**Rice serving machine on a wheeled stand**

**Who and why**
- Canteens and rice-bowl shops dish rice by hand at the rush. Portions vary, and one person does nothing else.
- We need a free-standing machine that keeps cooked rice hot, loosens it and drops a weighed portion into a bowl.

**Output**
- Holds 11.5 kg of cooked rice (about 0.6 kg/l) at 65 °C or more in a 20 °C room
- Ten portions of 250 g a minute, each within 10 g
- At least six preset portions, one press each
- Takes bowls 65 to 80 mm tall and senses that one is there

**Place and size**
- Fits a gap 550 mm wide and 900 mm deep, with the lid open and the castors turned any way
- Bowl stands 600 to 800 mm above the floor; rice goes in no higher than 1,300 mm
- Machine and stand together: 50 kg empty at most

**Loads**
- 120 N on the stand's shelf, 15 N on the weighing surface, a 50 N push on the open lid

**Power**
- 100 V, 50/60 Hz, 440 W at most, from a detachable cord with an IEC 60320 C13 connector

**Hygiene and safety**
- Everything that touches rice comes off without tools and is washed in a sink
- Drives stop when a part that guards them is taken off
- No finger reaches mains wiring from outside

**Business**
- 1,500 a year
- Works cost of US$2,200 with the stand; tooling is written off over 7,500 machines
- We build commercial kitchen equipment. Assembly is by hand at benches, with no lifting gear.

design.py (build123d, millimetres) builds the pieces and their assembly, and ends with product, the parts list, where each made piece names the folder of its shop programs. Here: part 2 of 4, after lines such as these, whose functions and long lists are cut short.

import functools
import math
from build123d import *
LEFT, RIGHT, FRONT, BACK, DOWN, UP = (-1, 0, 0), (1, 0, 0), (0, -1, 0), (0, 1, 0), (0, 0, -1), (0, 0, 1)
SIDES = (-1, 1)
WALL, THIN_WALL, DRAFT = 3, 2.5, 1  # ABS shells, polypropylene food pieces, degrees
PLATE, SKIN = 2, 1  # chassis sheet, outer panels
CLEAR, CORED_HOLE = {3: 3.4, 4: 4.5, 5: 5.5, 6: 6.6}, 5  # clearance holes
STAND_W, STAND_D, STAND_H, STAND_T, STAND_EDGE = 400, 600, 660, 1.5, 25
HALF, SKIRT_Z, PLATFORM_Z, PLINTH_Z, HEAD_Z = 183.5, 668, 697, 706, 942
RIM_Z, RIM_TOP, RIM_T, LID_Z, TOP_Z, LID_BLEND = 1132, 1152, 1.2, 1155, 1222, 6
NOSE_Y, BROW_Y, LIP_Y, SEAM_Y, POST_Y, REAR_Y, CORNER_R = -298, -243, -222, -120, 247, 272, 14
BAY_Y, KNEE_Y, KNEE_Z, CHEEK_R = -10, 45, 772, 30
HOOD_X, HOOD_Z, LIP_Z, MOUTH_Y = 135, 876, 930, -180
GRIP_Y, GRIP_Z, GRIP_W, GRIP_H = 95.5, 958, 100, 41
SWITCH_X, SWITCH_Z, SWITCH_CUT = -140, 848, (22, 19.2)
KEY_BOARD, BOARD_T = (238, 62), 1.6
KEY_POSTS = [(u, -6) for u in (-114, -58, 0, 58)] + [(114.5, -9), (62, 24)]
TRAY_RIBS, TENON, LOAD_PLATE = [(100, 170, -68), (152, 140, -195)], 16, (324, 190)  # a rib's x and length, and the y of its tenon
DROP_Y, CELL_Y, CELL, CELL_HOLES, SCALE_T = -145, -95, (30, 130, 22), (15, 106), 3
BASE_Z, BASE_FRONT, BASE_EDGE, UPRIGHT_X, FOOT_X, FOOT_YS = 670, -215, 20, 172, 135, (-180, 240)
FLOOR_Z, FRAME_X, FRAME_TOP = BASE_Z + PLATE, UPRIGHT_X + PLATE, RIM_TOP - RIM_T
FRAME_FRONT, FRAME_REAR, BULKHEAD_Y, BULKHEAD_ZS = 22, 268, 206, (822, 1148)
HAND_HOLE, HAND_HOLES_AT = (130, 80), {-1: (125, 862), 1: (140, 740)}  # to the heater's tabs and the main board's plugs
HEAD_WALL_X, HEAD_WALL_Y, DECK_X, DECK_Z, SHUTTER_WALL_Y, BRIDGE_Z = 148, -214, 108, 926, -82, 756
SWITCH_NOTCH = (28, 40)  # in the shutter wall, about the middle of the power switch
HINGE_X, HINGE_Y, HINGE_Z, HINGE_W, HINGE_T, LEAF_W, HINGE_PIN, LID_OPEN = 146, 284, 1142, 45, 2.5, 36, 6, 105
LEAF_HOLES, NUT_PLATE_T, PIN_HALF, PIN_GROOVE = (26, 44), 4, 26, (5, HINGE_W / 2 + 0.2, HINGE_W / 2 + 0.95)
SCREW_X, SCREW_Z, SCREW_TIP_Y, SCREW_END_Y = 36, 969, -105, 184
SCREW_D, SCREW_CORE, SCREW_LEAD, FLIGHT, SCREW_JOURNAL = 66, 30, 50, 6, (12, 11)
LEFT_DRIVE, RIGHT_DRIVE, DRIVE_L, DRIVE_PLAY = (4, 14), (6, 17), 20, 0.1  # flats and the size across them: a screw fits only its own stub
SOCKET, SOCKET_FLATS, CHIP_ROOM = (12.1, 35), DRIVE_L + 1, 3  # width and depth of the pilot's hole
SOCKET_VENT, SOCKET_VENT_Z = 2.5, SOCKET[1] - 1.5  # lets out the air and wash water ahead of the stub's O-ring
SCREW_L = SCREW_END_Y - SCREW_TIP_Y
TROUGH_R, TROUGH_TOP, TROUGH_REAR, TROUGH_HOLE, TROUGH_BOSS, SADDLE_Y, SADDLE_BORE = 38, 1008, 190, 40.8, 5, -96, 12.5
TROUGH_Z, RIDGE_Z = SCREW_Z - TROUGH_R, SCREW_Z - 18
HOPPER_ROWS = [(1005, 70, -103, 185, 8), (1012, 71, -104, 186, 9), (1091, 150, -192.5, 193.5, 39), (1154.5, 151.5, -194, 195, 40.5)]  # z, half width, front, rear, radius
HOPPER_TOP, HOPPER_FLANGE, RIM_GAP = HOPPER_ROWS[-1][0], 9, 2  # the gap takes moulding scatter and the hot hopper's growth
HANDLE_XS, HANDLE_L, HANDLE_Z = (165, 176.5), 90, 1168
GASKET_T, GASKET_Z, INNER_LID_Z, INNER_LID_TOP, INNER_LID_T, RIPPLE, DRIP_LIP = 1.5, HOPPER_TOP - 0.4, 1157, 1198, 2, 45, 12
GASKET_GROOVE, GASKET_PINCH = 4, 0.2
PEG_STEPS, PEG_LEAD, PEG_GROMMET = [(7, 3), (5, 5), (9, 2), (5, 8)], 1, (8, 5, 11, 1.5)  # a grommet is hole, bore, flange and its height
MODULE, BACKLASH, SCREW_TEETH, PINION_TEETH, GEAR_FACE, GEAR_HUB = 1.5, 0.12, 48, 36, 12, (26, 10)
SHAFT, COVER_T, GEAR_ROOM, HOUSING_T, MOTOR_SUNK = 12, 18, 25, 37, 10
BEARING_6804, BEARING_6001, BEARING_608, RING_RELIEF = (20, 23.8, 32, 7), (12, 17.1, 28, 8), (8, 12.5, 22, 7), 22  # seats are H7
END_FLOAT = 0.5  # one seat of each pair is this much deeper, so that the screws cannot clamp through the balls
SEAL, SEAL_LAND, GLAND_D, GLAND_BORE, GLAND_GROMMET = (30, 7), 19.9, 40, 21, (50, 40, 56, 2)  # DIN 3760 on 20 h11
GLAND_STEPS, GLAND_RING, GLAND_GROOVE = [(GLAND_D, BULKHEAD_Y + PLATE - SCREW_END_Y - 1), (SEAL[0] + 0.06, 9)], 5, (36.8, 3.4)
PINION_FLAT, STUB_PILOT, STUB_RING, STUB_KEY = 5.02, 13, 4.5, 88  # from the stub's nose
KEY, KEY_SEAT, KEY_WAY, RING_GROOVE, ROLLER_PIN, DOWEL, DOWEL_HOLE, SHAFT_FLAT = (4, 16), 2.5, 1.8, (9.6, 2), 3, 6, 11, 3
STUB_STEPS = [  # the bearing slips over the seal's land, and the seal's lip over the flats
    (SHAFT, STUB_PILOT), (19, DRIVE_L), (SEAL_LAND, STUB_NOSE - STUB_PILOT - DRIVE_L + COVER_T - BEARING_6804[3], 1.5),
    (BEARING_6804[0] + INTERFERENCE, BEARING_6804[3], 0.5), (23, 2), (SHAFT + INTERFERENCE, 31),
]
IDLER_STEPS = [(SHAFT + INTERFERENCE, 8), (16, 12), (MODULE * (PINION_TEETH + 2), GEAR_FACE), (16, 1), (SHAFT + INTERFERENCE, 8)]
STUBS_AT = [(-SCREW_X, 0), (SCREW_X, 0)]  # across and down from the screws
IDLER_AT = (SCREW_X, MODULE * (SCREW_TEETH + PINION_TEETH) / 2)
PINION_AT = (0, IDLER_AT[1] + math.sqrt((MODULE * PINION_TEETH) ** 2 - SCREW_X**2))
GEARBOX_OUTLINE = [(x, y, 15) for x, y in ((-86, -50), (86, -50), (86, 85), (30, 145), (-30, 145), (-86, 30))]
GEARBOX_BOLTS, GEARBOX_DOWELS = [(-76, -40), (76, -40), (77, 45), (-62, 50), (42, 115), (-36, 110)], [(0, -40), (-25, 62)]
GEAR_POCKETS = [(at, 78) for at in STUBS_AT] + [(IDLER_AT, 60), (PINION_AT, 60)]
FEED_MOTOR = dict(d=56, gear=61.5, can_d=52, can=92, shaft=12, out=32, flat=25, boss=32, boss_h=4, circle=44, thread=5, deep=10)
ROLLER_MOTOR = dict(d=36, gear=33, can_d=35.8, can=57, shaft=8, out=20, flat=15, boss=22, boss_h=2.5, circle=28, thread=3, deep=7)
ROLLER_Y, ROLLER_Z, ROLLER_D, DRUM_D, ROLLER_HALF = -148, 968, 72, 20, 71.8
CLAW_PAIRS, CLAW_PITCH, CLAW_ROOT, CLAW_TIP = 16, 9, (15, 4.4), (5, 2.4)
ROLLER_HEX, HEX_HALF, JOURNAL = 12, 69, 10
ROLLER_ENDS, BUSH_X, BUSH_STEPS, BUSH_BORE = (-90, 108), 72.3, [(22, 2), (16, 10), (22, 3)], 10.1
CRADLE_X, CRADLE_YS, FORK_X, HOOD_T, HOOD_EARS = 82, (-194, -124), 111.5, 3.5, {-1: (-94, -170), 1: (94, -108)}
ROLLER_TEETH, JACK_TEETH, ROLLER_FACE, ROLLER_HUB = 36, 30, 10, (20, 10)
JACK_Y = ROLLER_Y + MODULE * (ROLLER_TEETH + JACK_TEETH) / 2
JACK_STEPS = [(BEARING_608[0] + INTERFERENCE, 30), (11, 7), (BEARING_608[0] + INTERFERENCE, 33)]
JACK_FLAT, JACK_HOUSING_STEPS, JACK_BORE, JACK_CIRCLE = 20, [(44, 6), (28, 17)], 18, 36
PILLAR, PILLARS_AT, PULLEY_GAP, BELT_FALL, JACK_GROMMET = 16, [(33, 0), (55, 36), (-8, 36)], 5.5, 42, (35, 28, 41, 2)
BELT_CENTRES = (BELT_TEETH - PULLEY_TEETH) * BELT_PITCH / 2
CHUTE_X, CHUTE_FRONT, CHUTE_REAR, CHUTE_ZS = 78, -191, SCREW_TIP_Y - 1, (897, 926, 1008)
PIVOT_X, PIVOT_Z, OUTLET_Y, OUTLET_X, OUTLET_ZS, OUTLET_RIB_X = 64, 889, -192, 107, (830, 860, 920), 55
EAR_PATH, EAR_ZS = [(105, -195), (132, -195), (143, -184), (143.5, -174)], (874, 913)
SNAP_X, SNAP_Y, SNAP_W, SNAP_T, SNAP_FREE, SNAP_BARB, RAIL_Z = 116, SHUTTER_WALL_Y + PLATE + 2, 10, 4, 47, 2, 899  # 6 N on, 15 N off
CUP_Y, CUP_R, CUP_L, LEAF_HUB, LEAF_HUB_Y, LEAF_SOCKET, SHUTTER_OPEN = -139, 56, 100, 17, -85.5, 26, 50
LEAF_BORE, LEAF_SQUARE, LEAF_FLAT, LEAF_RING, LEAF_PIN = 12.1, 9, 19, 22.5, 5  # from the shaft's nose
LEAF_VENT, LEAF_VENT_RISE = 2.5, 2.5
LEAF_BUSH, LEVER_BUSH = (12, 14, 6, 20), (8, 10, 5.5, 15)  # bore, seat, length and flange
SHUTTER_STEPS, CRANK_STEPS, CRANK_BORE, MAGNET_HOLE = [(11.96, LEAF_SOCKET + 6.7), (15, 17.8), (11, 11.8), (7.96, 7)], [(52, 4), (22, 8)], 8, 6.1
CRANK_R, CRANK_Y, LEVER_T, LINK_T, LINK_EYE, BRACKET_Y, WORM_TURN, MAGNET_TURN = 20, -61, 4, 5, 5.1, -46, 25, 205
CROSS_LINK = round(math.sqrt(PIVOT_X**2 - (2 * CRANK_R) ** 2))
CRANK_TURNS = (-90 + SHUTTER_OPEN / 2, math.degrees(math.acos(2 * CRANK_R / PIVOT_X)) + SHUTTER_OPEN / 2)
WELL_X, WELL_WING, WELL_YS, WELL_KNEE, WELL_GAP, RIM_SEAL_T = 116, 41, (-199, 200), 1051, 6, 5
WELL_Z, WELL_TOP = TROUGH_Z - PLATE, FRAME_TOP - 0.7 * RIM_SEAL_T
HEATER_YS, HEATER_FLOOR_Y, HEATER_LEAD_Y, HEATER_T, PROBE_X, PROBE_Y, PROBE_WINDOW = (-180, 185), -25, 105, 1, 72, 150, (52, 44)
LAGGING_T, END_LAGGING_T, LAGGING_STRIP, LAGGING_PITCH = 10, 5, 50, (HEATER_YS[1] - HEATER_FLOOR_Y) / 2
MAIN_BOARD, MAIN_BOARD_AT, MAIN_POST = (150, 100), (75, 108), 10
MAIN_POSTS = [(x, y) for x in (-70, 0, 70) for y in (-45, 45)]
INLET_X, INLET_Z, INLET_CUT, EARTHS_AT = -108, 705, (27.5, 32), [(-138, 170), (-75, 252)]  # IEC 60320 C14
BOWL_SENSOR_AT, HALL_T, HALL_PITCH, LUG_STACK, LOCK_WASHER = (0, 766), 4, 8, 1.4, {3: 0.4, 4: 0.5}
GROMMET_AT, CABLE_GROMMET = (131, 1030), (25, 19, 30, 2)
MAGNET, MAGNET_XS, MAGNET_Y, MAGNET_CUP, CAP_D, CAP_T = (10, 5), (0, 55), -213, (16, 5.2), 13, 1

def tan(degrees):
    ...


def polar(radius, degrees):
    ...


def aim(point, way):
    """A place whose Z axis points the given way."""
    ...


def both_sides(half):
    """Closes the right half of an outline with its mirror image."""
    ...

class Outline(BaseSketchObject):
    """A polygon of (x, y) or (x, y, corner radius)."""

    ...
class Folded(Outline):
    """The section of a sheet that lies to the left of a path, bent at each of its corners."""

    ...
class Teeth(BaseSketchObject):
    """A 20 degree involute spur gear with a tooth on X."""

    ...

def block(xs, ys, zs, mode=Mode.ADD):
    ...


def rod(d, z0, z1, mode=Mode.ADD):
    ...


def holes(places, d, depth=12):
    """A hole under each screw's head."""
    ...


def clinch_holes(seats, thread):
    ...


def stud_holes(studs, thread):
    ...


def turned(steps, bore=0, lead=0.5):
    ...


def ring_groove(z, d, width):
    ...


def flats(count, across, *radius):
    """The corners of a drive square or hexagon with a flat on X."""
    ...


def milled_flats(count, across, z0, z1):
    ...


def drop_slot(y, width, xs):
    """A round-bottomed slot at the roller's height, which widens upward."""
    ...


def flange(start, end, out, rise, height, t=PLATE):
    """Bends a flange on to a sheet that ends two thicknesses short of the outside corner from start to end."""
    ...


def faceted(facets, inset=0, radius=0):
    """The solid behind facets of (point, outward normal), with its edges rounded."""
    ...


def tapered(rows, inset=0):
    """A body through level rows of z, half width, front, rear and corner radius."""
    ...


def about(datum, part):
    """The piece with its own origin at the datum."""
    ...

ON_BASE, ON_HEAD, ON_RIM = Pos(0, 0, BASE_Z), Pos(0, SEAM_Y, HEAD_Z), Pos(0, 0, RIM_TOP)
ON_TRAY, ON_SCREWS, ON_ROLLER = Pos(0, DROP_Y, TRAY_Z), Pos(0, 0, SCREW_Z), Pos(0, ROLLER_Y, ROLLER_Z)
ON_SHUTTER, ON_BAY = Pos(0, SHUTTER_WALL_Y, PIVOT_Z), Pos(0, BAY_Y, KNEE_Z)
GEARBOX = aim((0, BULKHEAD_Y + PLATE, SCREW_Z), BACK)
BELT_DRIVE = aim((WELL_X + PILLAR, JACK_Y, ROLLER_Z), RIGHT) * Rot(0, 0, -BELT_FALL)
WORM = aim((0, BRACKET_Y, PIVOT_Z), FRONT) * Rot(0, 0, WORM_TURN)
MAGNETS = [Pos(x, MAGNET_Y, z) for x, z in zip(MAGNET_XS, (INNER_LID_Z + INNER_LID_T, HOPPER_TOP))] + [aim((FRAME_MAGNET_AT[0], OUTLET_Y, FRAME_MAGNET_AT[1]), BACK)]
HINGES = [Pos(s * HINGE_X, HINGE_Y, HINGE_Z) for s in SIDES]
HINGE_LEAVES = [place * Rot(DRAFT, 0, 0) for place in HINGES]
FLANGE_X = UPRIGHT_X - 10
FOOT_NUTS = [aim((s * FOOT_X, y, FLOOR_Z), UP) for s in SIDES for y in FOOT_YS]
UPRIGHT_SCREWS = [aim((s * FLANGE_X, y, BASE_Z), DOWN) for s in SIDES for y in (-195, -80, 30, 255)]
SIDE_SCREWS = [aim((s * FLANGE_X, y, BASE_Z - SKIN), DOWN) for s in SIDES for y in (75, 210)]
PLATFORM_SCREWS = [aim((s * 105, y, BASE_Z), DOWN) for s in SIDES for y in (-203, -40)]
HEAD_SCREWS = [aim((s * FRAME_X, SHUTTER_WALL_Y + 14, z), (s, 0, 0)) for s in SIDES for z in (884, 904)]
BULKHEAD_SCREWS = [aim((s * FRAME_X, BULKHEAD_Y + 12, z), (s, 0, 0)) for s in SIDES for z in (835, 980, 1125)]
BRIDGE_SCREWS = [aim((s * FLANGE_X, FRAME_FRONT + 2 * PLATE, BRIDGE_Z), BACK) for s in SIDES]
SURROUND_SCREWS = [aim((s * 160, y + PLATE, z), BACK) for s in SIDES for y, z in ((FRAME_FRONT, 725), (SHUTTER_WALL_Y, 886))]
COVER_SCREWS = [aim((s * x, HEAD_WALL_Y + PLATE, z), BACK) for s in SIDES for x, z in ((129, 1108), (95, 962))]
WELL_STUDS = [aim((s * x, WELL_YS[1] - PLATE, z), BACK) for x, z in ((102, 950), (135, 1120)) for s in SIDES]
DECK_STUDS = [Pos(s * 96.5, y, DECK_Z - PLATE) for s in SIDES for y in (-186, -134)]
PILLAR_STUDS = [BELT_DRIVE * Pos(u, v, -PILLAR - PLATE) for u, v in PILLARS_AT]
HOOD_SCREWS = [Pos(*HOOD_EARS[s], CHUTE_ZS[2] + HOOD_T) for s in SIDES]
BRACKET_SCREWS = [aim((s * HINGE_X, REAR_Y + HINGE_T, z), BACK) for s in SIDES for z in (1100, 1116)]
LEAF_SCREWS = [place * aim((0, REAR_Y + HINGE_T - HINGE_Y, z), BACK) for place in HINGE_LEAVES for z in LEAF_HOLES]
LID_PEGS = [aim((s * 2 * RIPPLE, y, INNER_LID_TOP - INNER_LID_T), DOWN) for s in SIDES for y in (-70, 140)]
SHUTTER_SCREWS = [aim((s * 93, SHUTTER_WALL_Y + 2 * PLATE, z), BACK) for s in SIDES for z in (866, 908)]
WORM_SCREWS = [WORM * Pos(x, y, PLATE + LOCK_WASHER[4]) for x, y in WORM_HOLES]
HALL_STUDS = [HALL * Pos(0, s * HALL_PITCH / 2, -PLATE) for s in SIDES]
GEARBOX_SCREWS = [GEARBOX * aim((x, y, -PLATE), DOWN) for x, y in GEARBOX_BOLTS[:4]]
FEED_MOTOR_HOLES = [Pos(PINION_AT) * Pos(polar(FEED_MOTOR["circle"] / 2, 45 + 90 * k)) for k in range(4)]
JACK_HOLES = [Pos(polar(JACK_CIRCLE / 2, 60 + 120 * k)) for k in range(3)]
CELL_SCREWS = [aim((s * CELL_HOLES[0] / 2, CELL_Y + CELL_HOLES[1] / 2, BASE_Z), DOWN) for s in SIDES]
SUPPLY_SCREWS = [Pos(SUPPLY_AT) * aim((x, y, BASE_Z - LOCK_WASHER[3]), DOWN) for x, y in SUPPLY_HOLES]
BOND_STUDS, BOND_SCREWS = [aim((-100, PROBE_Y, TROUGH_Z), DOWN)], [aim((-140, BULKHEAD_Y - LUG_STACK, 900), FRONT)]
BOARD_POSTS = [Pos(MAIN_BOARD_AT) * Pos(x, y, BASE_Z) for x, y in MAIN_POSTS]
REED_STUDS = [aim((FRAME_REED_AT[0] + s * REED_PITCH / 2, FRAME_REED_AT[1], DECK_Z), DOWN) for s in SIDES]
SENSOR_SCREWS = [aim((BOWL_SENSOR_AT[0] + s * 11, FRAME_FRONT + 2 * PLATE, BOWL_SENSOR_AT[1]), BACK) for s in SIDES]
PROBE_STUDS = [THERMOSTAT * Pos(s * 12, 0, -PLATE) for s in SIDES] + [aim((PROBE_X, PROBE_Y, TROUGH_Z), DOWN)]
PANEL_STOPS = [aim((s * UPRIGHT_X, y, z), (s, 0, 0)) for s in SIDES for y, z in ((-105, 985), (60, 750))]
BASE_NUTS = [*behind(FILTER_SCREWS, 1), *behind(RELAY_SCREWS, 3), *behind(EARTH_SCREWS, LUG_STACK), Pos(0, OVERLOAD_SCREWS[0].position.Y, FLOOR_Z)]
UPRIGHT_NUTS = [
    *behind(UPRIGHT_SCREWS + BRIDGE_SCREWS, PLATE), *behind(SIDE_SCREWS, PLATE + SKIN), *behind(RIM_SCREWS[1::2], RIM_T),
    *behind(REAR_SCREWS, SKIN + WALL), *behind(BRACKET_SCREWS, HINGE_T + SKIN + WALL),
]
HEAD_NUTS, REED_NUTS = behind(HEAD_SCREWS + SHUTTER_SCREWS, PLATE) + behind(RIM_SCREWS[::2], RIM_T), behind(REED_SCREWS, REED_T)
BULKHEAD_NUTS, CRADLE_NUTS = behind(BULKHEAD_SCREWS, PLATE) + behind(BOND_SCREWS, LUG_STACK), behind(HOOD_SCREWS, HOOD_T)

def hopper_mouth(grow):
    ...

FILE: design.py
def circuit_board(size, posts):
    with BuildPart() as board:
        with BuildSketch():
            Rectangle(*size)
            with Locations(*posts):
                Circle(1.6, mode=Mode.SUBTRACT)
        extrude(amount=BOARD_T)
    return board.part


def make_key_board():
    return circuit_board(KEY_BOARD, KEY_POSTS)


def make_main_board():
    return circuit_board(MAIN_BOARD, MAIN_POSTS)


# ---------------------------------------------------------------- shutter


def outlet_outline(inset):
    tip, corner, top = OUTLET_ZS
    return both_sides([(0, tip + inset), (OUTLET_X - inset, corner + 0.8 * inset, 5 - inset), (OUTLET_X - inset, top - inset)])


def snap_top(y):
    """The top of the shutter frame's snap arms, which rise by their draft."""
    return EAR_ZS[1] + (y - OUTLET_Y) * tan(DRAFT)


def snap_flanks(side):
    return [((side * SNAP_X + k * SNAP_W / 2, SNAP_Y, 0), (k, tan(0.6), 0)) for k in SIDES]


def make_shutter_frame():
    face = OUTLET_Y - WALL
    with BuildPart() as frame:
        with BuildSketch(Plane.XY.offset(EAR_ZS[0] - 2)):  # ears
            Folded(EAR_PATH, WALL, 2)
            mirror(about=Plane.YZ)
        extrude(amount=EAR_ZS[1] - EAR_ZS[0] + 4)
        add(faceted([((0, OUTLET_Y, z), (0, -tan(DRAFT), s)) for z, s in zip(EAR_ZS, SIDES)]), mode=Mode.INTERSECT)
        with BuildSketch(Plane.XZ.offset(-OUTLET_Y)):
            Outline(*outlet_outline(0))
        extrude(amount=8, taper=DRAFT)
        with BuildSketch(Plane.XZ.offset(8 - OUTLET_Y)):
            Outline(*outlet_outline(THIN_WALL))
        extrude(amount=WALL - 8, taper=DRAFT, mode=Mode.SUBTRACT)
        for s in SIDES:
            flanks = [((s * OUTLET_RIB_X + k * 1.3, face, 0), (k, -tan(DRAFT), 0)) for k in SIDES]
            edges = [((0, face - 12, OUTLET_ZS[2]), (0, -1, -tan(6))), ((0, face, OUTLET_ZS[2] - 1), (0, -0.1, 1)), ((0, face, 846.5), (0, -0.1, -1))]
            add(faceted([*flanks, *edges, ((0, face + 1, 0), BACK)]))
            with Locations(aim((s * PIVOT_X, face, PIVOT_Z), FRONT)):  # front bearing of a leaf, on a tongue
                rod(11, 0, 3)
                rod(LEAF_PIN + 0.3, -WALL, 3, Mode.SUBTRACT)
                seat_lead(LEAF_PIN + 0.3, -WALL, -1, 1.5)
            with BuildSketch(Plane(aim((s * PIVOT_X, face, PIVOT_Z), FRONT))):  # bead round it
                Circle(10.5)
                Circle(9, mode=Mode.SUBTRACT)
                Outline((-s * 3, 12), (-s * 12, 12), (-s * 12, -12), (-s * 3, -12), mode=Mode.SUBTRACT)
            extrude(amount=1.2)
            with BuildSketch(Plane(aim((s * PIVOT_X, face, PIVOT_Z), FRONT))):  # slot that frees the tongue
                Folded([(-s * 6, -14), (s * 14, -14), (s * 14, 24)][::s], 2, 12)
            extrude(amount=-WALL, mode=Mode.SUBTRACT)
            rail = Plane(aim((s * (OUTLET_X - 2), OUTLET_Y, RAIL_Z), BACK))
            with BuildSketch(rail):  # rail to the shutter wall
                Rectangle(3.8, 28)
            extrude(amount=SHUTTER_WALL_Y - OUTLET_Y, taper=0.5)
            for along, width, height in ((0, 1.8, TENON), (PLATE, 1.8, TENON), (PLATE + 4, 0.8, TENON - 4)):  # pointed tenon
                with BuildSketch(rail.offset(SHUTTER_WALL_Y - OUTLET_Y + along)):
                    Rectangle(width, height)
            loft(ruled=True)
            with BuildSketch(Plane(aim((s * (SNAP_X - 4), OUTLET_Y, EAR_ZS[1] - 2.4), BACK))):  # web that leaves only the arm's end free
                Rectangle(15, SNAP_T)
            extrude(amount=SNAP_Y - SNAP_FREE - OUTLET_Y, taper=0.5)
            with BuildPart(mode=Mode.PRIVATE) as arm:  # snap arm; a pull on the ears frees its slanted barb
                with BuildSketch(Plane.YZ.offset(s * SNAP_X)):
                    barb = ((SNAP_Y - SNAP_BARB, 0), (SNAP_Y, SNAP_BARB), (SNAP_Y + 9, -1.5), (SNAP_Y + 9, -SNAP_T))
                    Outline(*[(y, snap_top(y) + rise) for y, rise in ((OUTLET_Y, 0), *barb, (OUTLET_Y, -SNAP_T))])
                extrude(amount=SNAP_W, both=True)
                add(faceted(snap_flanks(s)), mode=Mode.INTERSECT)
            add(arm.part)
        magnet_seat(MAGNETS[2])
    return about(ON_SHUTTER, frame.part)


def cup_body(inset):
    """The right leaf's half of the dish, about the leaf's pivot."""
    with BuildPart() as cup:
        with BuildSketch(Plane.XY):
            half, r = CUP_L / 2 - inset, CUP_R - inset
            Outline((-PIVOT_X, -half), (r - PIVOT_X, 4 - half, 26 - inset), (r - PIVOT_X, half - 4, 26 - inset), (-PIVOT_X, half))
        revolve(axis=Axis((-PIVOT_X, 0, 0), BACK), revolution_arc=120)
        split(bisect_by=Plane(origin=(0.2 - PIVOT_X, 0, 0), z_dir=(1, 0, tan(0.5))))
    return cup.part


def leaf_socket(reach=0):
    """The square hole by which a leaf is pushed on to its shaft. Air and wash water leave by the vent in its floor."""
    with BuildPart() as socket:
        rod(LEAF_BORE, 0, LEAF_SOCKET)
        milled_flats(4, LEAF_SQUARE, 0, LEAF_FLAT - 0.5)
        with Locations((0, -LEAF_VENT_RISE)):
            rod(LEAF_VENT, -THIN_WALL, 0)
        with Locations((0, 0, LEAF_SOCKET - 0.5)):
            Cone(LEAF_BORE / 2, LEAF_BORE / 2 + 0.5, 1)
        if reach:
            rod(LEAF_BORE + 1, LEAF_SOCKET, LEAF_SOCKET + reach)
    return aim((0, LEAF_HUB_Y - LEAF_SOCKET - CUP_Y, 0), BACK) * socket.part


def make_right_leaf():
    front, rear = OUTLET_Y + 0.5 - CUP_Y, LEAF_HUB_Y - CUP_Y
    with BuildPart() as leaf:
        add(cup_body(0))
        block((-40, 3), (front, CUP_L / 2 + 1), (-THIN_WALL, 0))
        with Locations(aim((0, 0, 0), BACK)):
            rod(LEAF_HUB, rear - LEAF_SOCKET - THIN_WALL, rear)
            rod(LEAF_PIN, front - 8, front + 3)
            with Locations((0, 0, front - 10)):  # the point finds its hole in the frame
                Cone(0.8, LEAF_PIN / 2, 4)
        add(cup_body(THIN_WALL), mode=Mode.SUBTRACT)
        add(leaf_socket(), mode=Mode.SUBTRACT)
    return leaf.part


def make_left_leaf():
    with BuildPart() as leaf:
        mirror(make_right_leaf(), about=Plane.YZ)
    return leaf.part


def make_shutter_shaft():
    with BuildPart() as shaft:
        turned(SHUTTER_STEPS)
        milled_flats(4, LEAF_SQUARE - DRIVE_PLAY, 0, LEAF_FLAT)
        ring_groove(LEAF_RING, *RING_GROOVE)
    return shaft.part


def make_shutter_lever():
    with BuildPart() as lever:
        with BuildSketch():
            Circle(10)
            with Locations((CRANK_R / 2, 0)):
                SlotCenterToCenter(CRANK_R, 12)
            Circle(SHUTTER_STEPS[2][0] / 2 + 0.1, mode=Mode.SUBTRACT)
            with Locations((CRANK_R, 0)):
                Circle(2, mode=Mode.SUBTRACT)
        extrude(amount=LEVER_T)
    return lever.part


def make_shutter_crank():
    with BuildPart() as crank:
        turned(CRANK_STEPS, CRANK_BORE)
        holes([aim((*polar(CRANK_R, -a), 0), DOWN) for a in CRANK_TURNS], 4)
        holes([aim((*polar(CRANK_R, -MAGNET_TURN), 0), DOWN)], MAGNET_HOLE)
        holes([Rot(0, 0, -WORM_TURN) * hub_side(CRANK_STEPS[0][1], CRANK_STEPS[1])], 4, 9)
    return crank.part


def link(centres):
    with BuildPart() as bar:
        with BuildSketch():
            with Locations((centres / 2, 0)):
                SlotCenterToCenter(centres, 11)
            with Locations((0, 0), (centres, 0)):
                Circle(LINK_EYE / 2, mode=Mode.SUBTRACT)
        extrude(amount=LINK_T)
    return bar.part


def make_long_link():
    return link(PIVOT_X)


def make_cross_link():
    return link(CROSS_LINK)


def make_shutter_bracket():
    foot = SHUTTER_WALL_Y + PLATE
    with BuildPart() as bracket:
        with BuildSketch(Plane.XY.offset(854)):
            Folded([(-101, foot), (-82, foot), (-82, BRACKET_Y - PLATE), (82, BRACKET_Y - PLATE), (82, foot), (101, foot)], PLATE, PLATE)
        extrude(amount=64)
        holes([aim((s * PIVOT_X, BRACKET_Y, PIVOT_Z), BACK) for s in SIDES], LEVER_BUSH[1])
        holes([WORM * Pos(0, 0, PLATE)], 14)
        holes(WORM_SCREWS + SHUTTER_SCREWS, CLEAR[4])
        stud_holes(HALL_STUDS, 3)
    return about(ON_SHUTTER, bracket.part)


# ---------------------------------------------------------------- chassis


def make_base():
    rear, x = REAR_Y - SKIN, FRAME_X + PLATE + 0.2
    with BuildPart() as base:
        with BuildSketch(Plane.XY.offset(BASE_Z)):
            Outline(*both_sides([(x - 2 * PLATE, BASE_FRONT, 8), (x - 2 * PLATE, rear - 2 * PLATE, 3)]))
        extrude(amount=PLATE)
        for s in SIDES:
            flange((s * x, BASE_FRONT + 10, BASE_Z), (s * x, rear - 12, BASE_Z), (s, 0, 0), UP, BASE_EDGE)
        flange((INLET_X - 24, rear, BASE_Z), (INLET_X + 24, rear, BASE_Z), BACK, UP, 60)
        with Locations(aim((INLET_X, rear, INLET_Z), BACK)):
            Box(*INLET_CUT, 3 * PLATE, mode=Mode.SUBTRACT)
        holes(FOOT_NUTS + CELL_SCREWS, CLEAR[6])
        holes(UPRIGHT_SCREWS + SIDE_SCREWS + PLATFORM_SCREWS, CLEAR[4])
        holes(SUPPLY_SCREWS, CLEAR[3])
        clinch_holes(BASE_NUTS, 4)
        holes([place * Pos(0, 0, PLATE) for place in BOARD_POSTS], 4.2)
    return about(ON_BASE, base.part)


def upright(side):
    """A side frame with a toe that stiffens the base under the platform."""
    x, inward, bend = side * FRAME_X, (-side, 0, 0), 2 * PLATE
    toe, front, rear, neck, tab = BASE_FRONT + 10, FRAME_FRONT + bend, FRAME_REAR - bend, SEAM_Y - 20, 228
    with BuildPart() as frame:
        with BuildSketch(Plane.YZ.offset(x)):
            Outline(
                (toe, FLOOR_Z + bend), (rear, FLOOR_Z + bend), (rear, FRAME_TOP - bend), (tab - 4, FRAME_TOP - bend), (tab - 4, FRAME_TOP), (neck, FRAME_TOP, 5),
                (neck, HEAD_Z, 10), (front, KNEE_Z + 2), (front, BASE_Z + BASE_EDGE + 2, 12), (toe, BASE_Z + BASE_EDGE, 3),
            )
            with Locations((GRIP_Y, GRIP_Z)):  # the grip lifts the machine by this window
                RectangleRounded(GRIP_W - 4, GRIP_H - 5.5, 1.5, mode=Mode.SUBTRACT)
            with Locations(HAND_HOLES_AT[side]):
                RectangleRounded(*HAND_HOLE, 15, mode=Mode.SUBTRACT)
        extrude(amount=PLATE, dir=inward)
        flange((x, toe, FLOOR_Z), (x, rear - 1, FLOOR_Z), DOWN, inward, 20)
        flange((x, FRAME_FRONT, 712), (x, FRAME_FRONT, KNEE_Z), FRONT, inward, 24)
        flange((x, FRAME_REAR, 695), (x, FRAME_REAR, RIM_Z), BACK, inward, 38)
        flange((x, tab, FRAME_TOP), (x, tab + 24, FRAME_TOP), UP, inward, 20)
        clinch_holes(UPRIGHT_NUTS, 4)
        clinch_holes([place * Pos(0, 0, PLATE) for place in PANEL_STOPS], 3)
        holes(HEAD_SCREWS + BULKHEAD_SCREWS + SURROUND_SCREWS, CLEAR[4])
    return about(ON_BASE, frame.part)


def make_left_upright():
    return upright(-1)


def make_right_upright():
    return upright(1)


def make_bulkhead():
    low, high = BULKHEAD_ZS
    with BuildPart() as wall:
        block((2 * PLATE - UPRIGHT_X, UPRIGHT_X - 2 * PLATE), (BULKHEAD_Y, BULKHEAD_Y + PLATE), BULKHEAD_ZS)
        for s in SIDES:
            flange((s * UPRIGHT_X, BULKHEAD_Y, low), (s * UPRIGHT_X, BULKHEAD_Y, high), (s, 0, 0), BACK, 20)
        holes([GEARBOX * Pos(at) for at in STUBS_AT], GLAND_D + 1)
        holes([place * Pos(0, 0, 2 * PLATE + WELL_GAP) for place in WELL_STUDS], CORED_HOLE)  # wide, since the glands place the well
        holes([GEARBOX * Pos(PINION_AT)], FEED_MOTOR["d"] + 2)
        holes(GEARBOX_SCREWS, CLEAR[5])
        clinch_holes(BULKHEAD_NUTS, 4)
    return about(ON_SCREWS, wall.part)


def chute_opening(gap):
    """The way for the chute through the well's floor and what lies under it."""
    with BuildSketch(Plane.XY.offset(TROUGH_Z)) as opening:
        Outline(*both_sides([(CHUTE_X + gap, CHUTE_FRONT - gap, 5), (CHUTE_X + gap, CHUTE_REAR + gap, 5)]))
    extrude(opening.sketch, DECK_Z - PLATE - TROUGH_Z, mode=Mode.SUBTRACT)


def make_head_plate():
    """Shutter wall, deck for the well and front wall, in one fold. The shutter wall keeps fingers from the mains wiring."""
    back, wing = SHUTTER_WALL_Y + PLATE, UPRIGHT_X - 2 * PLATE
    with BuildPart() as plate:
        with BuildSketch(Plane.YZ):
            Folded([(back, 855), (back, DECK_Z), (HEAD_WALL_Y + PLATE, DECK_Z), (HEAD_WALL_Y + PLATE, FRAME_TOP), (HEAD_WALL_Y - 16, FRAME_TOP)], PLATE, PLATE)
        extrude(amount=wing, both=True)
        with BuildSketch(Plane.XZ):
            Outline(*both_sides([
                (wing - 10, 850), (wing, 865), (wing, 912), (127, 912, 3), (127, 920, 3), (DECK_X, 920, 1.5),
                (DECK_X, 965, 10), (HEAD_WALL_X, 1000, 10), (HEAD_WALL_X, TOP_Z),
            ]))
            with Locations((SWITCH_X, SWITCH_Z)):
                RectangleRounded(*SWITCH_NOTCH, 2, mode=Mode.SUBTRACT)
        extrude(amount=STAND_D / 2, mode=Mode.INTERSECT)
        chute_opening(3)
        for s in SIDES:
            flange((s * UPRIGHT_X, SHUTTER_WALL_Y, HOOD_Z), (s * UPRIGHT_X, SHUTTER_WALL_Y, 912), (s, 0, 0), BACK, 22)
            with Locations((s * (OUTLET_X - 2), back, RAIL_Z)):
                Box(2.4, 3 * PLATE, TENON + 0.4, mode=Mode.SUBTRACT)
            with Locations((s * SNAP_X, back, snap_top(back) - 3.7)):
                Box(SNAP_W + 1, 3 * PLATE, SNAP_T + SNAP_BARB + 1.6, mode=Mode.SUBTRACT)
        holes([aim((s * PIVOT_X, back, PIVOT_Z), BACK) for s in SIDES], LEAF_BUSH[1])
        holes([aim((GROMMET_AT[0], HEAD_WALL_Y + PLATE, GROMMET_AT[1]), BACK)], CABLE_GROMMET[0])
        stud_holes(DECK_STUDS, 4)
        stud_holes(REED_STUDS, 3)
        clinch_holes(HEAD_NUTS, 4)
        clinch_holes(REED_NUTS, 3)
        holes(SURROUND_SCREWS + COVER_SCREWS, CLEAR[4])
    return about(ON_HEAD, plate.part)


def make_cable_bridge():
    """Ties the uprights together, and carries the bowl sensor and the leads to the main board."""
    x, z = BOWL_SENSOR_AT
    with BuildPart() as bridge:
        with BuildSketch(Plane.XZ.offset(-FRAME_FRONT - PLATE)):
            with Locations((0, BRIDGE_Z)):
                RectangleRounded(2 * FLANGE_X + 14, 28, 3)
            with Locations((x, z - 10)):
                RectangleRounded(34, 36, 3)
        extrude(amount=-PLATE)
        holes(BRIDGE_SCREWS, CLEAR[4])
        holes(SENSOR_SCREWS, CLEAR[3])
    return about(ON_BAY, bridge.part)


def make_cell_spacer():
    with BuildPart() as spacer:
        with BuildSketch():
            RectangleRounded(CELL[0], 24, 2)
            with GridLocations(CELL_HOLES[0], 0, 2, 1):
                Circle(CLEAR[6] / 2, mode=Mode.SUBTRACT)
        extrude(amount=SCALE_T)
    return spacer.part


def make_load_plate():
    with BuildPart() as plate:
        with BuildSketch():
            RectangleRounded(*LOAD_PLATE, 40)
            with Locations(*[(s * x, y - DROP_Y) for s in SIDES for x, _, y in TRAY_RIBS]):
                Rectangle(SCALE_T, TENON + 1, mode=Mode.SUBTRACT)
            with Locations((0, CELL_Y - CELL_HOLES[1] / 2 - DROP_Y)), GridLocations(CELL_HOLES[0], 0, 2, 1):
                Circle(CLEAR[6] / 2, mode=Mode.SUBTRACT)
        extrude(amount=SCALE_T)
    return plate.part


# ---------------------------------------------------------------- lid


def hinge_half(width, zs, ear):
    """A web with two ears about the hinge's axis."""
    web = REAR_Y - HINGE_Y
    with BuildPart() as half:
        with BuildSketch(Plane.XY.offset(zs[0])):
            Folded([(-width / 2, web + 6), (-width / 2, web), (width / 2, web), (width / 2, web + 6)], HINGE_T, HINGE_T)
        extrude(amount=zs[1] - zs[0])
        with BuildSketch(Plane.YZ.offset(-width / 2), Plane.YZ.offset(width / 2 - HINGE_T)):
            Outline(*ear)
            Circle(HINGE_PIN / 2 + 0.1, mode=Mode.SUBTRACT)
        extrude(amount=HINGE_T)
    return half.part


def make_hinge_bracket():
    with BuildPart() as bracket:
        add(hinge_half(HINGE_W, (-50, -10.5), [(-7, -50), (8, -50, 4), (8, 8, 7), (-7, 8, 7)]))
        holes([HINGES[0].inverse() * place for place in BRACKET_SCREWS[:2]], CLEAR[4])
    return bracket.part


def make_hinge_leaf():
    toe, swing = 14, math.radians(LID_OPEN - DRAFT)
    heel = (HINGE_Y - REAR_Y - HINGE_T + toe * math.cos(swing)) / math.sin(swing)  # the toes meet the bracket past upright
    with BuildPart() as leaf:
        add(hinge_half(LEAF_W, (16, 52), [(-7, 52), (-7, -heel, 8), (toe, -heel), (toe, 10, 10), (6, 52, 4)]))
        holes([HINGE_LEAVES[0].inverse() * place for place in LEAF_SCREWS[:2]], CLEAR[4])
    return leaf.part


def make_hinge_pin():
    with BuildPart() as pin:
        rod(HINGE_PIN, -PIN_HALF, PIN_HALF)
        chamfer(pin.edges().filter_by(GeomType.CIRCLE), 0.5)
        with Locations(Rot(0, 0, 0), Rot(180, 0, 0)):  # DIN 6799
            rod(2 * HINGE_PIN, *PIN_GROOVE[1:], Mode.SUBTRACT)
            rod(*PIN_GROOVE)
    return pin.part


def make_nut_plate():
    with BuildPart() as plate:
        with BuildSketch():
            RectangleRounded(LEAF_W, 36, 3)
            with GridLocations(0, LEAF_HOLES[1] - LEAF_HOLES[0], 1, 2):
                Circle(2, mode=Mode.SUBTRACT)
        extrude(amount=NUT_PLATE_T)
    return plate.part


def dome_body(inset):
    """The inner lid's dome; its ripples lead the condensate to drip lines."""
    _, half, front, rear, radius = HOPPER_ROWS[-1]
    crest, lip = INNER_LID_TOP - inset, (half - DRIP_LIP, front + DRIP_LIP, rear - DRIP_LIP, radius - DRIP_LIP)
    ripples = [(k * RIPPLE + s * (x - inset / 5), crest - drop) for k in range(-4, 5) for s, x, drop in ((-1, 19, 5), (-1, 8, 0), (1, 8, 0), (1, 19, 5))]
    with BuildPart() as dome:
        add(tapered([(GASKET_Z - 2 - inset, *lip), (INNER_LID_Z, *lip), (INNER_LID_TOP + 4, 136, -168, 178, 25)], 1.08 * inset))
        with BuildSketch(Plane.XZ):
            Outline(*ripples, (STAND_W, RIM_Z), (-STAND_W, RIM_Z))
        extrude(amount=STAND_D / 2, both=True, mode=Mode.INTERSECT)
    return dome.part


def magnet_seat(place):
    """A cup in which a welded cap seals an interlock magnet."""
    with Locations(place):
        rod(MAGNET_CUP[0], 0, MAGNET_CUP[1] + CAP_T)
        rod(MAGNET[0] + 0.2, 0, MAGNET_CUP[1], Mode.SUBTRACT)
        rod(CAP_D + 0.3, MAGNET_CUP[1], MAGNET_CUP[1] + CAP_T, Mode.SUBTRACT)  # without the ridge that melts in welding


def make_magnet_cap():
    with BuildPart() as cap:
        rod(CAP_D, 0, CAP_T)
    return cap.part


def make_inner_lid():
    with BuildPart() as lid:
        with BuildSketch(Plane.XY.offset(INNER_LID_Z)):
            Outline(*hopper_mouth(HOPPER_FLANGE))
            with Locations((MAGNET_XS[0], MAGNET_Y + 2)):
                RectangleRounded(24, 22, 4)
        extrude(amount=INNER_LID_T)
        for z0, z1 in ((GASKET_Z - 2, GASKET_Z + GASKET_PINCH), (GASKET_Z + GASKET_T, INNER_LID_Z)):  # a groove pinches the gasket's root
            with BuildSketch(Plane.XY.offset(z0)):
                Outline(*hopper_mouth(GASKET_GROOVE - DRIP_LIP))
            extrude(amount=z1 - z0)
        add(dome_body(0))
        add(dome_body(INNER_LID_T), mode=Mode.SUBTRACT)
        magnet_seat(MAGNETS[0])
        holes(LID_PEGS, PEG_GROMMET[0])
    return about(ON_RIM, lid.part)


def make_lid_peg():
    """Head, neck, collar and a knurled shank that is set hot into the lid; the inner lid's grommet pulls over the head."""
    with BuildPart() as peg:
        turned(PEG_STEPS, lead=PEG_LEAD)
    return peg.part


def make_lid_gasket():
    with BuildPart() as gasket:
        with BuildSketch():
            Outline(*hopper_mouth(HOPPER_FLANGE - 0.5))
            Outline(*hopper_mouth(-DRIP_LIP - 0.6), mode=Mode.SUBTRACT)  # stretched into its groove
        extrude(amount=GASKET_T)
    return gasket.part


# ---------------------------------------------------------------- rice path


def hopper_body(inset):
    first, low, high, last = HOPPER_ROWS
    return tapered([(row[0] + rise, *row[1:]) for row, rise in ((first, -inset), (low, 0.4 * inset), (high, 0.4 * inset), (last, inset))], inset)


def handle_ends():
    return [((0, s * HANDLE_L / 2, RIM_TOP), (0, s, tan(5))) for s in SIDES]


def make_hopper():
    root, tip = HANDLE_XS
    with BuildPart() as hopper:
        with BuildSketch(Plane.XZ):  # two handles, which stand inside the lid
            Folded([(root - 7, RIM_TOP), (root, RIM_TOP), (root + 1, HANDLE_Z), (tip, HANDLE_Z)], THIN_WALL, 1)
            mirror(about=Plane.YZ)
        extrude(amount=HANDLE_L, both=True)
        add(faceted(handle_ends()), mode=Mode.INTERSECT)
        add(hopper_body(0))
        with BuildSketch(Plane.XY.offset(RIM_TOP)):
            Outline(*hopper_mouth(HOPPER_FLANGE))
            with Locations((MAGNET_XS[1], MAGNET_Y + 2)):
                RectangleRounded(24, 22, 4)
        extrude(amount=THIN_WALL)
        add(hopper_body(THIN_WALL), mode=Mode.SUBTRACT)
        magnet_seat(MAGNETS[1])
    return about(ON_RIM, hopper.part)


def trough_body(inset):
    r, top = TROUGH_R - inset, TROUGH_TOP + inset
    with BuildPart() as body:
        with BuildSketch(Plane.XZ.offset(8 - SCREW_TIP_Y)):
            with Locations(*[(s * SCREW_X, SCREW_Z) for s in SIDES]):
                Circle(r)
            x, z = polar(r, -DRAFT)
            Outline(*both_sides([(SCREW_X, RIDGE_Z + inset), (SCREW_X + x, SCREW_Z + z), (SCREW_X + x + (top - SCREW_Z - z) * tan(DRAFT), top)]))
        extrude(amount=SCREW_TIP_Y - TROUGH_REAR - 10)
        split(bisect_by=Plane(origin=(0, TROUGH_REAR - inset, TROUGH_TOP), z_dir=(0, 1, -tan(DRAFT))), keep=Keep.BOTTOM)
    return body.part


def trough_limit():
    """The room behind the chute."""
    return faceted([((0, SCREW_TIP_Y - 0.8, TROUGH_TOP), (0, -1, -tan(0.6)))])

def trough_holes():
    return [aim((s * SCREW_X, TROUGH_REAR + TROUGH_BOSS, SCREW_Z), BACK) for s in SIDES]


def make_trough():
    with BuildPart() as trough:
        add(trough_body(0))
        add(trough_body(WALL), mode=Mode.SUBTRACT)
        for s in SIDES:  # an open saddle for each screw's tip, on two spokes that stand edge on to the rice
            with BuildSketch(Plane(aim((s * SCREW_X, SADDLE_Y, SCREW_Z), FRONT))):
                r, reach, half = SADDLE_BORE / 2, TROUGH_R - WALL / 2, WALL / 2
                Circle(r + WALL)
                Outline((-half, half), (s * reach, half), (s * reach, -half), (-half, -half))
                Outline(*both_sides([(half, 0), (half, -reach)]))
                Circle(r, mode=Mode.SUBTRACT)
                Outline(*both_sides([(r, 0), (r, 5), (2 * r, 5), (2 * r, 2 * r)]), mode=Mode.SUBTRACT)
            extrude(amount=SADDLE_Y - SCREW_TIP_Y, taper=0.6)
        add(trough_limit(), mode=Mode.INTERSECT)
        with Locations(*trough_holes()):  # sockets that slide over the glands' O-rings
            rod(TROUGH_HOLE + 2 * WALL, -TROUGH_BOSS - 2, 0)
            rod(TROUGH_HOLE, -TROUGH_BOSS - 2 * WALL, 0, Mode.SUBTRACT)
            seat_lead(TROUGH_HOLE, 0, 1, 1)
    return about(ON_SCREWS, trough.part)


def drive_socket(count, across):
    return flats(count, across + DRIVE_PLAY, 0.8)


def feed_screw(left_hand, drive):
    """From the driven end at z = 0 to the tip."""
    with BuildPart() as groove:
        with BuildSketch(Plane.XZ):
            Outline((SCREW_CORE / 2, 0), (SCREW_D / 2 + 1, 0), (SCREW_D / 2 + 1, SCREW_LEAD - FLIGHT), (SCREW_CORE / 2, SCREW_LEAD - FLIGHT))
        with BuildLine():
            Helix(SCREW_LEAD, SCREW_LEAD, SCREW_CORE / 2, lefthand=left_hand)
        sweep(is_frenet=True)
    with BuildPart() as screw:
        rod(SCREW_D, 0, SCREW_L - SCREW_JOURNAL[1])
        for k in range(math.ceil(SCREW_L / SCREW_LEAD)):
            add(Pos(0, 0, k * SCREW_LEAD) * groove.part, mode=Mode.SUBTRACT)
        add(Pos(0, 0, -SCREW_LEAD) * groove.part, mode=Mode.SUBTRACT)
        rod(SCREW_JOURNAL[0], SCREW_L - SCREW_JOURNAL[1], SCREW_L)
        rod(SOCKET[0], 0, SOCKET[1], Mode.SUBTRACT)
        rod(SOCKET[0] - 0.3, 0, SOCKET[1] + 0.6, Mode.SUBTRACT)
        rod(drive[1], 0, SOCKET_FLATS + CHIP_ROOM, Mode.SUBTRACT)
        seat_lead(SOCKET[0], SOCKET_FLATS + CHIP_ROOM, -1, 0.7)
        with BuildSketch():
            Outline(*drive_socket(*drive))
        extrude(amount=SOCKET_FLATS, mode=Mode.SUBTRACT)
        seat_lead(drive[1], 0, -1, 0.4)
        holes([aim((SCREW_CORE / 2, 0, SOCKET_VENT_Z), RIGHT)], SOCKET_VENT, SCREW_CORE / 2)
    return screw.part


def make_left_feed_screw():
    return feed_screw(False, LEFT_DRIVE)


def make_right_feed_screw():
    return feed_screw(True, RIGHT_DRIVE)


def chute_rows():
    throat, waist, _ = CHUTE_ZS
    return [(throat, 52, CHUTE_FRONT + 7, CHUTE_REAR - 1, 5), (waist, CHUTE_X - 0.2, CHUTE_FRONT + 0.2, CHUTE_REAR - 0.2, 5), (TROUGH_Z + WALL, CHUTE_X, CHUTE_FRONT, CHUTE_REAR, 5)]


def chute_room(inset):
    throat, waist, seat = chute_rows()
    return tapered([(throat[0] - 0.1, *throat[1:]), waist, (CHUTE_ZS[2] + 1, seat[1] + 0.6, seat[2] - 0.6, seat[3] + 0.6, 5)], inset)


def chute_mouth():
    """The opening toward the trough has the trough's section, so that the trough's end closes it all round."""
    return trough_body(WALL - 0.3)


def make_chute():
    seat = chute_rows()[-1]
    with BuildPart() as chute:
        add(tapered([*chute_rows(), (CHUTE_ZS[2], seat[1] - 0.7, seat[2] + 0.7, seat[3] - 0.7, 5)]))
        block((0.5 - CRADLE_X, CRADLE_X - 0.5), (ROLLER_Y - 32, ROLLER_Y + 32), (TROUGH_Z, seat[0]))
        for s in SIDES:  # ribs pass the rice's thrust to the well; on a reversed chute they strike the screws' tips
            xs, ys = (s * SCREW_X - 1.8, s * SCREW_X + 1.8), (WELL_YS[0] + PLATE + 0.3, CHUTE_FRONT + 2)
            block(xs, ys, (TROUGH_Z, seat[0]))
            with BuildSketch(Plane.XY.offset(seat[0])):
                Outline((xs[0], ys[0]), (xs[1], ys[0]), (xs[1], ys[1]), (xs[0], ys[1]))
            extrude(amount=CHUTE_ZS[2] - seat[0], taper=0.55)
        add(chute_room(3.4), mode=Mode.SUBTRACT)
        add(chute_mouth(), mode=Mode.SUBTRACT)
        drop_slot(ROLLER_Y, BUSH_STEPS[1][0] + 0.6, (-HALF, HALF))
    return about(ON_ROLLER, chute.part)


def make_roller_hood():
    """Two thumb screws hold it on the cradles; it keeps the chute down, and its tongues the roller's bushes."""
    top = CHUTE_ZS[2]
    with BuildPart() as hood:
        with BuildSketch(Plane.XY.offset(top)):
            (left_x, left_y), (right_x, right_y) = HOOD_EARS.values()
            x, front, rear, ear = CRADLE_X + PLATE, CHUTE_FRONT - 1, CHUTE_REAR - 2, 9
            Outline(
                (x, front, 5), (x, ROLLER_Y - 15, 20), (right_x + ear, right_y - 2 * ear, 10), (right_x + ear, right_y + ear, 8), (x - 6, right_y + ear, 4), (x - 6, rear, 4),
                (-x, rear, 5), (-x, ROLLER_Y + 20, 20), (left_x - ear, left_y + ear, 10), (left_x - ear, front, 8),
            )
        extrude(amount=HOOD_T, taper=DRAFT)
        with BuildSketch(Plane.XY.offset(top)):
            with Locations(*[(s * (CHUTE_X - 1.5), ROLLER_Y) for s in SIDES]):
                Rectangle(HOOD_T, BUSH_STEPS[1][0] + 1.2)
        extrude(amount=ROLLER_Z + BUSH_STEPS[1][0] / 2 + 0.1 - top, taper=0.8)
        holes(HOOD_SCREWS, CORED_HOLE)
    return about(ON_ROLLER, hood.part)


def cradle(side):
    """Carries a bush of the roller. The right one's fork stands on the jack housing and so sets the gears' centres;
    the left one's ear lies in the way of the gear, if the roller is offered end for end."""
    (front, rear), (ear_x, ear_y), top, bend = CRADLE_YS, HOOD_EARS[side], CHUTE_ZS[2], 2 * PLATE
    fork = (JACK_Y - 21, JACK_Y + 21)
    path = [(abs(ear_x) + 10, top), (CRADLE_X, top), (CRADLE_X, TROUGH_Z), (FORK_X, TROUGH_Z), (FORK_X, ROLLER_Z + 4)]
    with BuildPart() as bracket:
        with BuildSketch(Plane.XZ.offset(-front)):
            Folded([(side * x, z) for x, z in path][::side], PLATE, PLATE)
        extrude(amount=front - (fork[1] if side > 0 else rear))
        for ys in ((front, ear_y - 9), (ear_y + 9, 0)):
            block((0, side * WELL_X), ys, (top - bend, top), Mode.SUBTRACT)
        block((side * (FORK_X - bend), side * WELL_X), (front, fork[0]), (TROUGH_Z, top), Mode.SUBTRACT)
        drop_slot(ROLLER_Y, BUSH_STEPS[1][0] + 0.1, (0, side * (CRADLE_X + bend)))
        if side > 0:
            block((0, CRADLE_X + bend), (rear, 0), (TROUGH_Z, ROLLER_Z + 25), Mode.SUBTRACT)  # the pinion passes here
            block((0, CRADLE_X + bend), (ear_y + 9, 0), (TROUGH_Z, top), Mode.SUBTRACT)
            drop_slot(JACK_Y, JACK_HOUSING_STEPS[1][0] + 0.1, (FORK_X - bend, WELL_X))
        with BuildSketch(Plane.XY.offset(TROUGH_Z)):
            with Locations(*[tuple(place.position)[:2] for place in DECK_STUDS]):
                SlotCenterToCenter(2.5, CLEAR[4], rotation=90)
        extrude(amount=PLATE, mode=Mode.SUBTRACT)
        clinch_holes(CRADLE_NUTS, 4)
    return about(ON_ROLLER, bracket.part)


def make_left_cradle():
    return cradle(-1)


def make_right_cradle():
    return cradle(1)


def make_claw_roller():
    """Moulded in one closed piece over the shaft's hexagon, with four staggered rows of claws."""
    with BuildPart() as claw:
        for r, (width, thickness) in ((ROLLER_HEX / 2, CLAW_ROOT), (ROLLER_D / 2 - 0.1, CLAW_TIP)):
            with BuildSketch(Plane.YZ.offset(r)):
                Ellipse(width / 2, thickness / 2)
        loft(ruled=True)
    with BuildPart() as roller:
        rod(DRUM_D, -ROLLER_HALF, ROLLER_HALF)
        fillet(roller.edges().filter_by(GeomType.CIRCLE), 2)
        with Locations(*[Pos(0, 0, (k - (CLAW_PAIRS - 1) / 2) * CLAW_PITCH) * Rot(0, 0, 90 * k + turn) for k in range(CLAW_PAIRS) for turn in (0, 180)]):
            add(claw.part)
        add(make_roller_shaft(), mode=Mode.SUBTRACT)
    return roller.part


def make_roller_shaft():
    with BuildPart() as shaft:
        rod(JOURNAL, *ROLLER_ENDS)
        chamfer(shaft.edges().filter_by(GeomType.CIRCLE), 0.5)
        with BuildSketch():
            RegularPolygon(ROLLER_HEX / 2, 6, major_radius=False)
        extrude(amount=HEX_HALF, both=True)
        holes([aim((JOURNAL, 0, ROLLER_ENDS[1] - ROLLER_HUB[1] / 2), RIGHT)], ROLLER_PIN, 2 * JOURNAL)
    return shaft.part


def make_roller_bush():
    with BuildPart() as bush:
        turned(BUSH_STEPS, BUSH_BORE)
    return bush.part


# ---------------------------------------------------------------- gearing


def spur_gear(teeth, face, hub, bore):
    """Teeth on z = 0, with the hub above them."""
    with BuildSketch() as wheel:
        Teeth(teeth)
    extrude(wheel.sketch, face, dir=UP)
    rod(hub[0], face, face + hub[1])
    rod(bore, 0, face + hub[1], Mode.SUBTRACT)


def hub_side(face, hub):
    return aim((hub[0] / 2, 0, face + hub[1] / 2), RIGHT)


def make_screw_gear():
    with BuildPart() as gear:
        spur_gear(SCREW_TEETH, GEAR_FACE, GEAR_HUB, SHAFT)
        block((0, SHAFT / 2 + KEY_WAY), (-KEY[0] / 2, KEY[0] / 2), (0, GEAR_FACE + GEAR_HUB[1]), Mode.SUBTRACT)  # DIN 6885
    return gear.part


def make_feed_pinion():
    with BuildPart() as gear:
        spur_gear(PINION_TEETH, GEAR_FACE, GEAR_HUB, SHAFT)
        block((PINION_FLAT, SHAFT / 2 + 1), (-4, 4), (0, GEAR_FACE + GEAR_HUB[1]))  # driven by the motor shaft's flat
        holes([hub_side(GEAR_FACE, GEAR_HUB)], 5, 10)
    return gear.part


def make_idler():
    start = IDLER_STEPS[0][1] + IDLER_STEPS[1][1]
    with BuildPart() as gear:
        turned([(min(d, 16), length) for d, length in IDLER_STEPS])
        with BuildSketch(Plane.XY.offset(start)):
            Teeth(PINION_TEETH)
        extrude(amount=GEAR_FACE, dir=UP)
    return gear.part


def make_roller_gear():
    with BuildPart() as gear:
        spur_gear(ROLLER_TEETH, ROLLER_FACE, ROLLER_HUB, JOURNAL)
        holes([hub_side(ROLLER_FACE, ROLLER_HUB)], ROLLER_PIN, ROLLER_HUB[0] + 1)
    return gear.part


def make_jack_pinion():
    with BuildPart() as gear:
        spur_gear(JACK_TEETH, ROLLER_FACE, ROLLER_HUB, BEARING_608[0])
        holes([hub_side(ROLLER_FACE, ROLLER_HUB)], 4, 8)
    return gear.part


def drive_stub(drive):
    with BuildPart() as stub:
        turned(STUB_STEPS)
        ring_groove(STUB_RING, *RING_GROOVE)
        milled_flats(*drive, STUB_PILOT, STUB_PILOT + DRIVE_L)
        with BuildSketch(Plane(aim((SHAFT / 2, 0, STUB_KEY), RIGHT))):
            SlotOverall(KEY[1], KEY[0], rotation=90)
        extrude(amount=-KEY_SEAT, mode=Mode.SUBTRACT)  # DIN 6885
    return stub.part


def make_left_drive_stub():
    return drive_stub(LEFT_DRIVE)


def make_right_drive_stub():
    return drive_stub(RIGHT_DRIVE)


def make_gland():
    """Reaches from the gear cover into the trough: it centres well and trough on a stub, and holds the seals of both."""
    with BuildPart() as gland:
        turned(GLAND_STEPS)
        ring_groove(GLAND_RING, *GLAND_GROOVE)
        Hole(GLAND_BORE / 2)
        rod(SEAL[0], 0, SEAL[1], Mode.SUBTRACT)
        seat_lead(SEAL[0], 0, -1)
    return gland.part


def make_gear_cover():
    with BuildPart() as cover:
        with BuildSketch():
            Outline(*GEARBOX_OUTLINE)
        extrude(amount=COVER_T)
        for places, (_, _, outer, width) in ((STUBS_AT, BEARING_6804), ([IDLER_AT], BEARING_6001)):
            with Locations(*places):
                rod(outer, COVER_T - width - END_FLOAT, COVER_T, Mode.SUBTRACT)
                seat_lead(outer, COVER_T, 1)
        with Locations(IDLER_AT):
            rod(RING_RELIEF, COVER_T - BEARING_6001[3] - END_FLOAT - 1, COVER_T, Mode.SUBTRACT)
        with Locations(*STUBS_AT):
            Hole(SEAL[0] / 2)
        with Locations(PINION_AT):
            rod(FEED_MOTOR["d"] + 1, 0, MOTOR_SUNK, Mode.SUBTRACT)
            Hole(FEED_MOTOR["boss"] / 2 + 0.05)
        with Locations(*FEED_MOTOR_HOLES):
            Hole(CLEAR[5] / 2)
        with Locations(*GEARBOX_BOLTS):
            Hole(2.5)
        with Locations(*GEARBOX_DOWELS):
            rod(DOWEL, COVER_T - DOWEL_HOLE, COVER_T, Mode.SUBTRACT)
    return cover.part


def seat_lead(d, z, way, size=0.5):
    """The lead-in of a bearing seat whose mouth lies at z and opens that way."""
    with Locations(aim((0, 0, z - way * size / 2), (0, 0, way))):
        Cone(d / 2, d / 2 + size, size, mode=Mode.SUBTRACT)


def make_gear_housing():
    outer, width = BEARING_6001[2:]
    with BuildPart() as housing:
        with BuildSketch():
            Outline(*GEARBOX_OUTLINE)
        extrude(amount=HOUSING_T)
        for at, d in GEAR_POCKETS:
            with Locations(at):
                rod(d, 0, GEAR_ROOM, Mode.SUBTRACT)
        with Locations(*STUBS_AT, IDLER_AT):
            rod(outer, GEAR_ROOM, GEAR_ROOM + width, Mode.SUBTRACT)
            rod(RING_RELIEF, GEAR_ROOM, GEAR_ROOM + width + 1, Mode.SUBTRACT)
            seat_lead(outer, GEAR_ROOM, -1)
        with Locations(*GEARBOX_BOLTS):
            Hole(CLEAR[5] / 2)
        with Locations(*GEARBOX_DOWELS):
            rod(DOWEL + 0.05, 0, DOWEL_HOLE, Mode.SUBTRACT)
    return housing.part


def make_jackshaft():
    length = sum(step[1] for step in JACK_STEPS)
    with BuildPart() as shaft:
        turned(JACK_STEPS)
        for zs in ((0, JACK_FLAT), (length - JACK_FLAT, length)):
            block((SHAFT_FLAT, 5), (-5, 5), zs, Mode.SUBTRACT)
    return shaft.part


def make_jack_housing():
    with BuildPart() as housing:
        turned(JACK_HOUSING_STEPS, JACK_BORE)
        seat_lead(BEARING_608[2], 0, -1)
        rod(BEARING_608[2], 0, 3 * BEARING_608[3] + END_FLOAT, Mode.SUBTRACT)
        with Locations(*JACK_HOLES):
            Hole(1.5)
    return housing.part


def make_belt_plate():
    pitch = ROLLER_MOTOR["circle"] / math.sqrt(2)
    with BuildPart() as plate:
        with BuildSketch():
            Outline((-23, -23, 22), (BELT_CENTRES + 23, -23, 22), (BELT_CENTRES + 23, 20, 22), (BELT_CENTRES / 2, 46, 30), (-23, 46, 15))
            Circle(JACK_BORE / 2, mode=Mode.SUBTRACT)
            with Locations((BELT_CENTRES, 0)):  # the motor slides to tension the belt
                SlotCenterToCenter(3, ROLLER_MOTOR["boss"] + 0.3, mode=Mode.SUBTRACT)
                with GridLocations(0, pitch, 1, 2):
                    SlotCenterToCenter(pitch + 3, 3.2, mode=Mode.SUBTRACT)
            with Locations(*JACK_HOLES):
                Circle(CLEAR[3] / 2, mode=Mode.SUBTRACT)
            with Locations(*PILLARS_AT):
                Circle(CLEAR[4] / 2, mode=Mode.SUBTRACT)
        extrude(amount=PLATE)
    return plate.part


# ---------------------------------------------------------------- heated well


def well_path(top=WELL_TOP):
    """The well's outside from left to right."""
    half = [(WELL_X, WELL_Z), (WELL_X, WELL_KNEE), (WELL_X + WELL_WING, WELL_KNEE + WELL_WING), (WELL_X + WELL_WING, top)]
    return [(-x, z) for x, z in reversed(half)] + half


def well_section(inset, zs):
    """The outline that lies so far inside the well's walls, between two heights."""
    x, knee = WELL_X - inset, WELL_KNEE + inset * tan(22.5)
    return both_sides([(x, zs[0], PLATE), (x, knee, 2 * PLATE), (x + WELL_WING, knee + WELL_WING, PLATE), (x + WELL_WING, zs[1])])


def make_well():
    with BuildPart() as well:
        with BuildSketch(Plane.XZ.offset(-WELL_YS[1])):
            Folded(well_path(), PLATE, PLATE)
        extrude(amount=WELL_YS[1] - WELL_YS[0])
        chute_opening(1)
        holes([BELT_DRIVE * Pos(0, 0, -PILLAR)], JACK_GROMMET[0])
        holes([place * Pos(0, 0, 10) for place in DECK_STUDS], CLEAR[6])
        stud_holes(PILLAR_STUDS + BOND_STUDS, 4)
        stud_holes(PROBE_STUDS, 3)
    return about(ON_SCREWS, well.part)


def well_end(y):
    with BuildSketch(Plane.XZ.offset(-y)) as end:
        Outline(*well_section(PLATE, (TROUGH_Z, WELL_TOP)))
    extrude(end.sketch, PLATE)


def make_well_front():
    with BuildPart() as wall:
        well_end(WELL_YS[0] + PLATE)
    return about(ON_SCREWS, wall.part)


def make_well_rear():
    with BuildPart() as wall:
        well_end(WELL_YS[1])
        holes([aim((s * SCREW_X, WELL_YS[1], SCREW_Z), BACK) for s in SIDES], GLAND_GROMMET[0])
        stud_holes(WELL_STUDS, 4)
    return about(ON_SCREWS, wall.part)


def make_deck_spacer():
    """Keeps the well's heat from the head plate."""
    with BuildPart() as spacer:
        with BuildSketch(Plane.XY.offset(DECK_Z)):
            Outline(*both_sides([(DECK_X, HEAD_WALL_Y + 8, 4), (DECK_X, SHUTTER_WALL_Y - 4, 4)]))
        extrude(amount=WELL_Z - DECK_Z)
        chute_opening(2)
        holes([place * Pos(0, 0, 10) for place in DECK_STUDS], CORED_HOLE)
    return about(ON_ROLLER, spacer.part)


def make_rim_seal():
    """Closes the well's top edge against the rim."""
    with BuildPart() as seal:
        with BuildSketch():
            Outline(*both_sides([(WELL_X + WELL_WING + 5, y + s * 5, 4) for y, s in zip(WELL_YS, SIDES)]))
            Outline(*hopper_mouth(RIM_GAP), mode=Mode.SUBTRACT)
        extrude(amount=-RIM_SEAL_T)
    return seal.part


def make_lagging():
    with BuildPart() as pad:
        with BuildSketch():
            RectangleRounded(HEATER_YS[1] - HEATER_YS[0], LAGGING_STRIP, 2)
        extrude(amount=LAGGING_T)
    return pad.part


def make_wall_lagging():
    with BuildPart() as pad:
        with BuildSketch():
            RectangleRounded(LAGGING_PITCH - 1, LAGGING_PITCH - 1, 2)
        extrude(amount=LAGGING_T)
    return pad.part
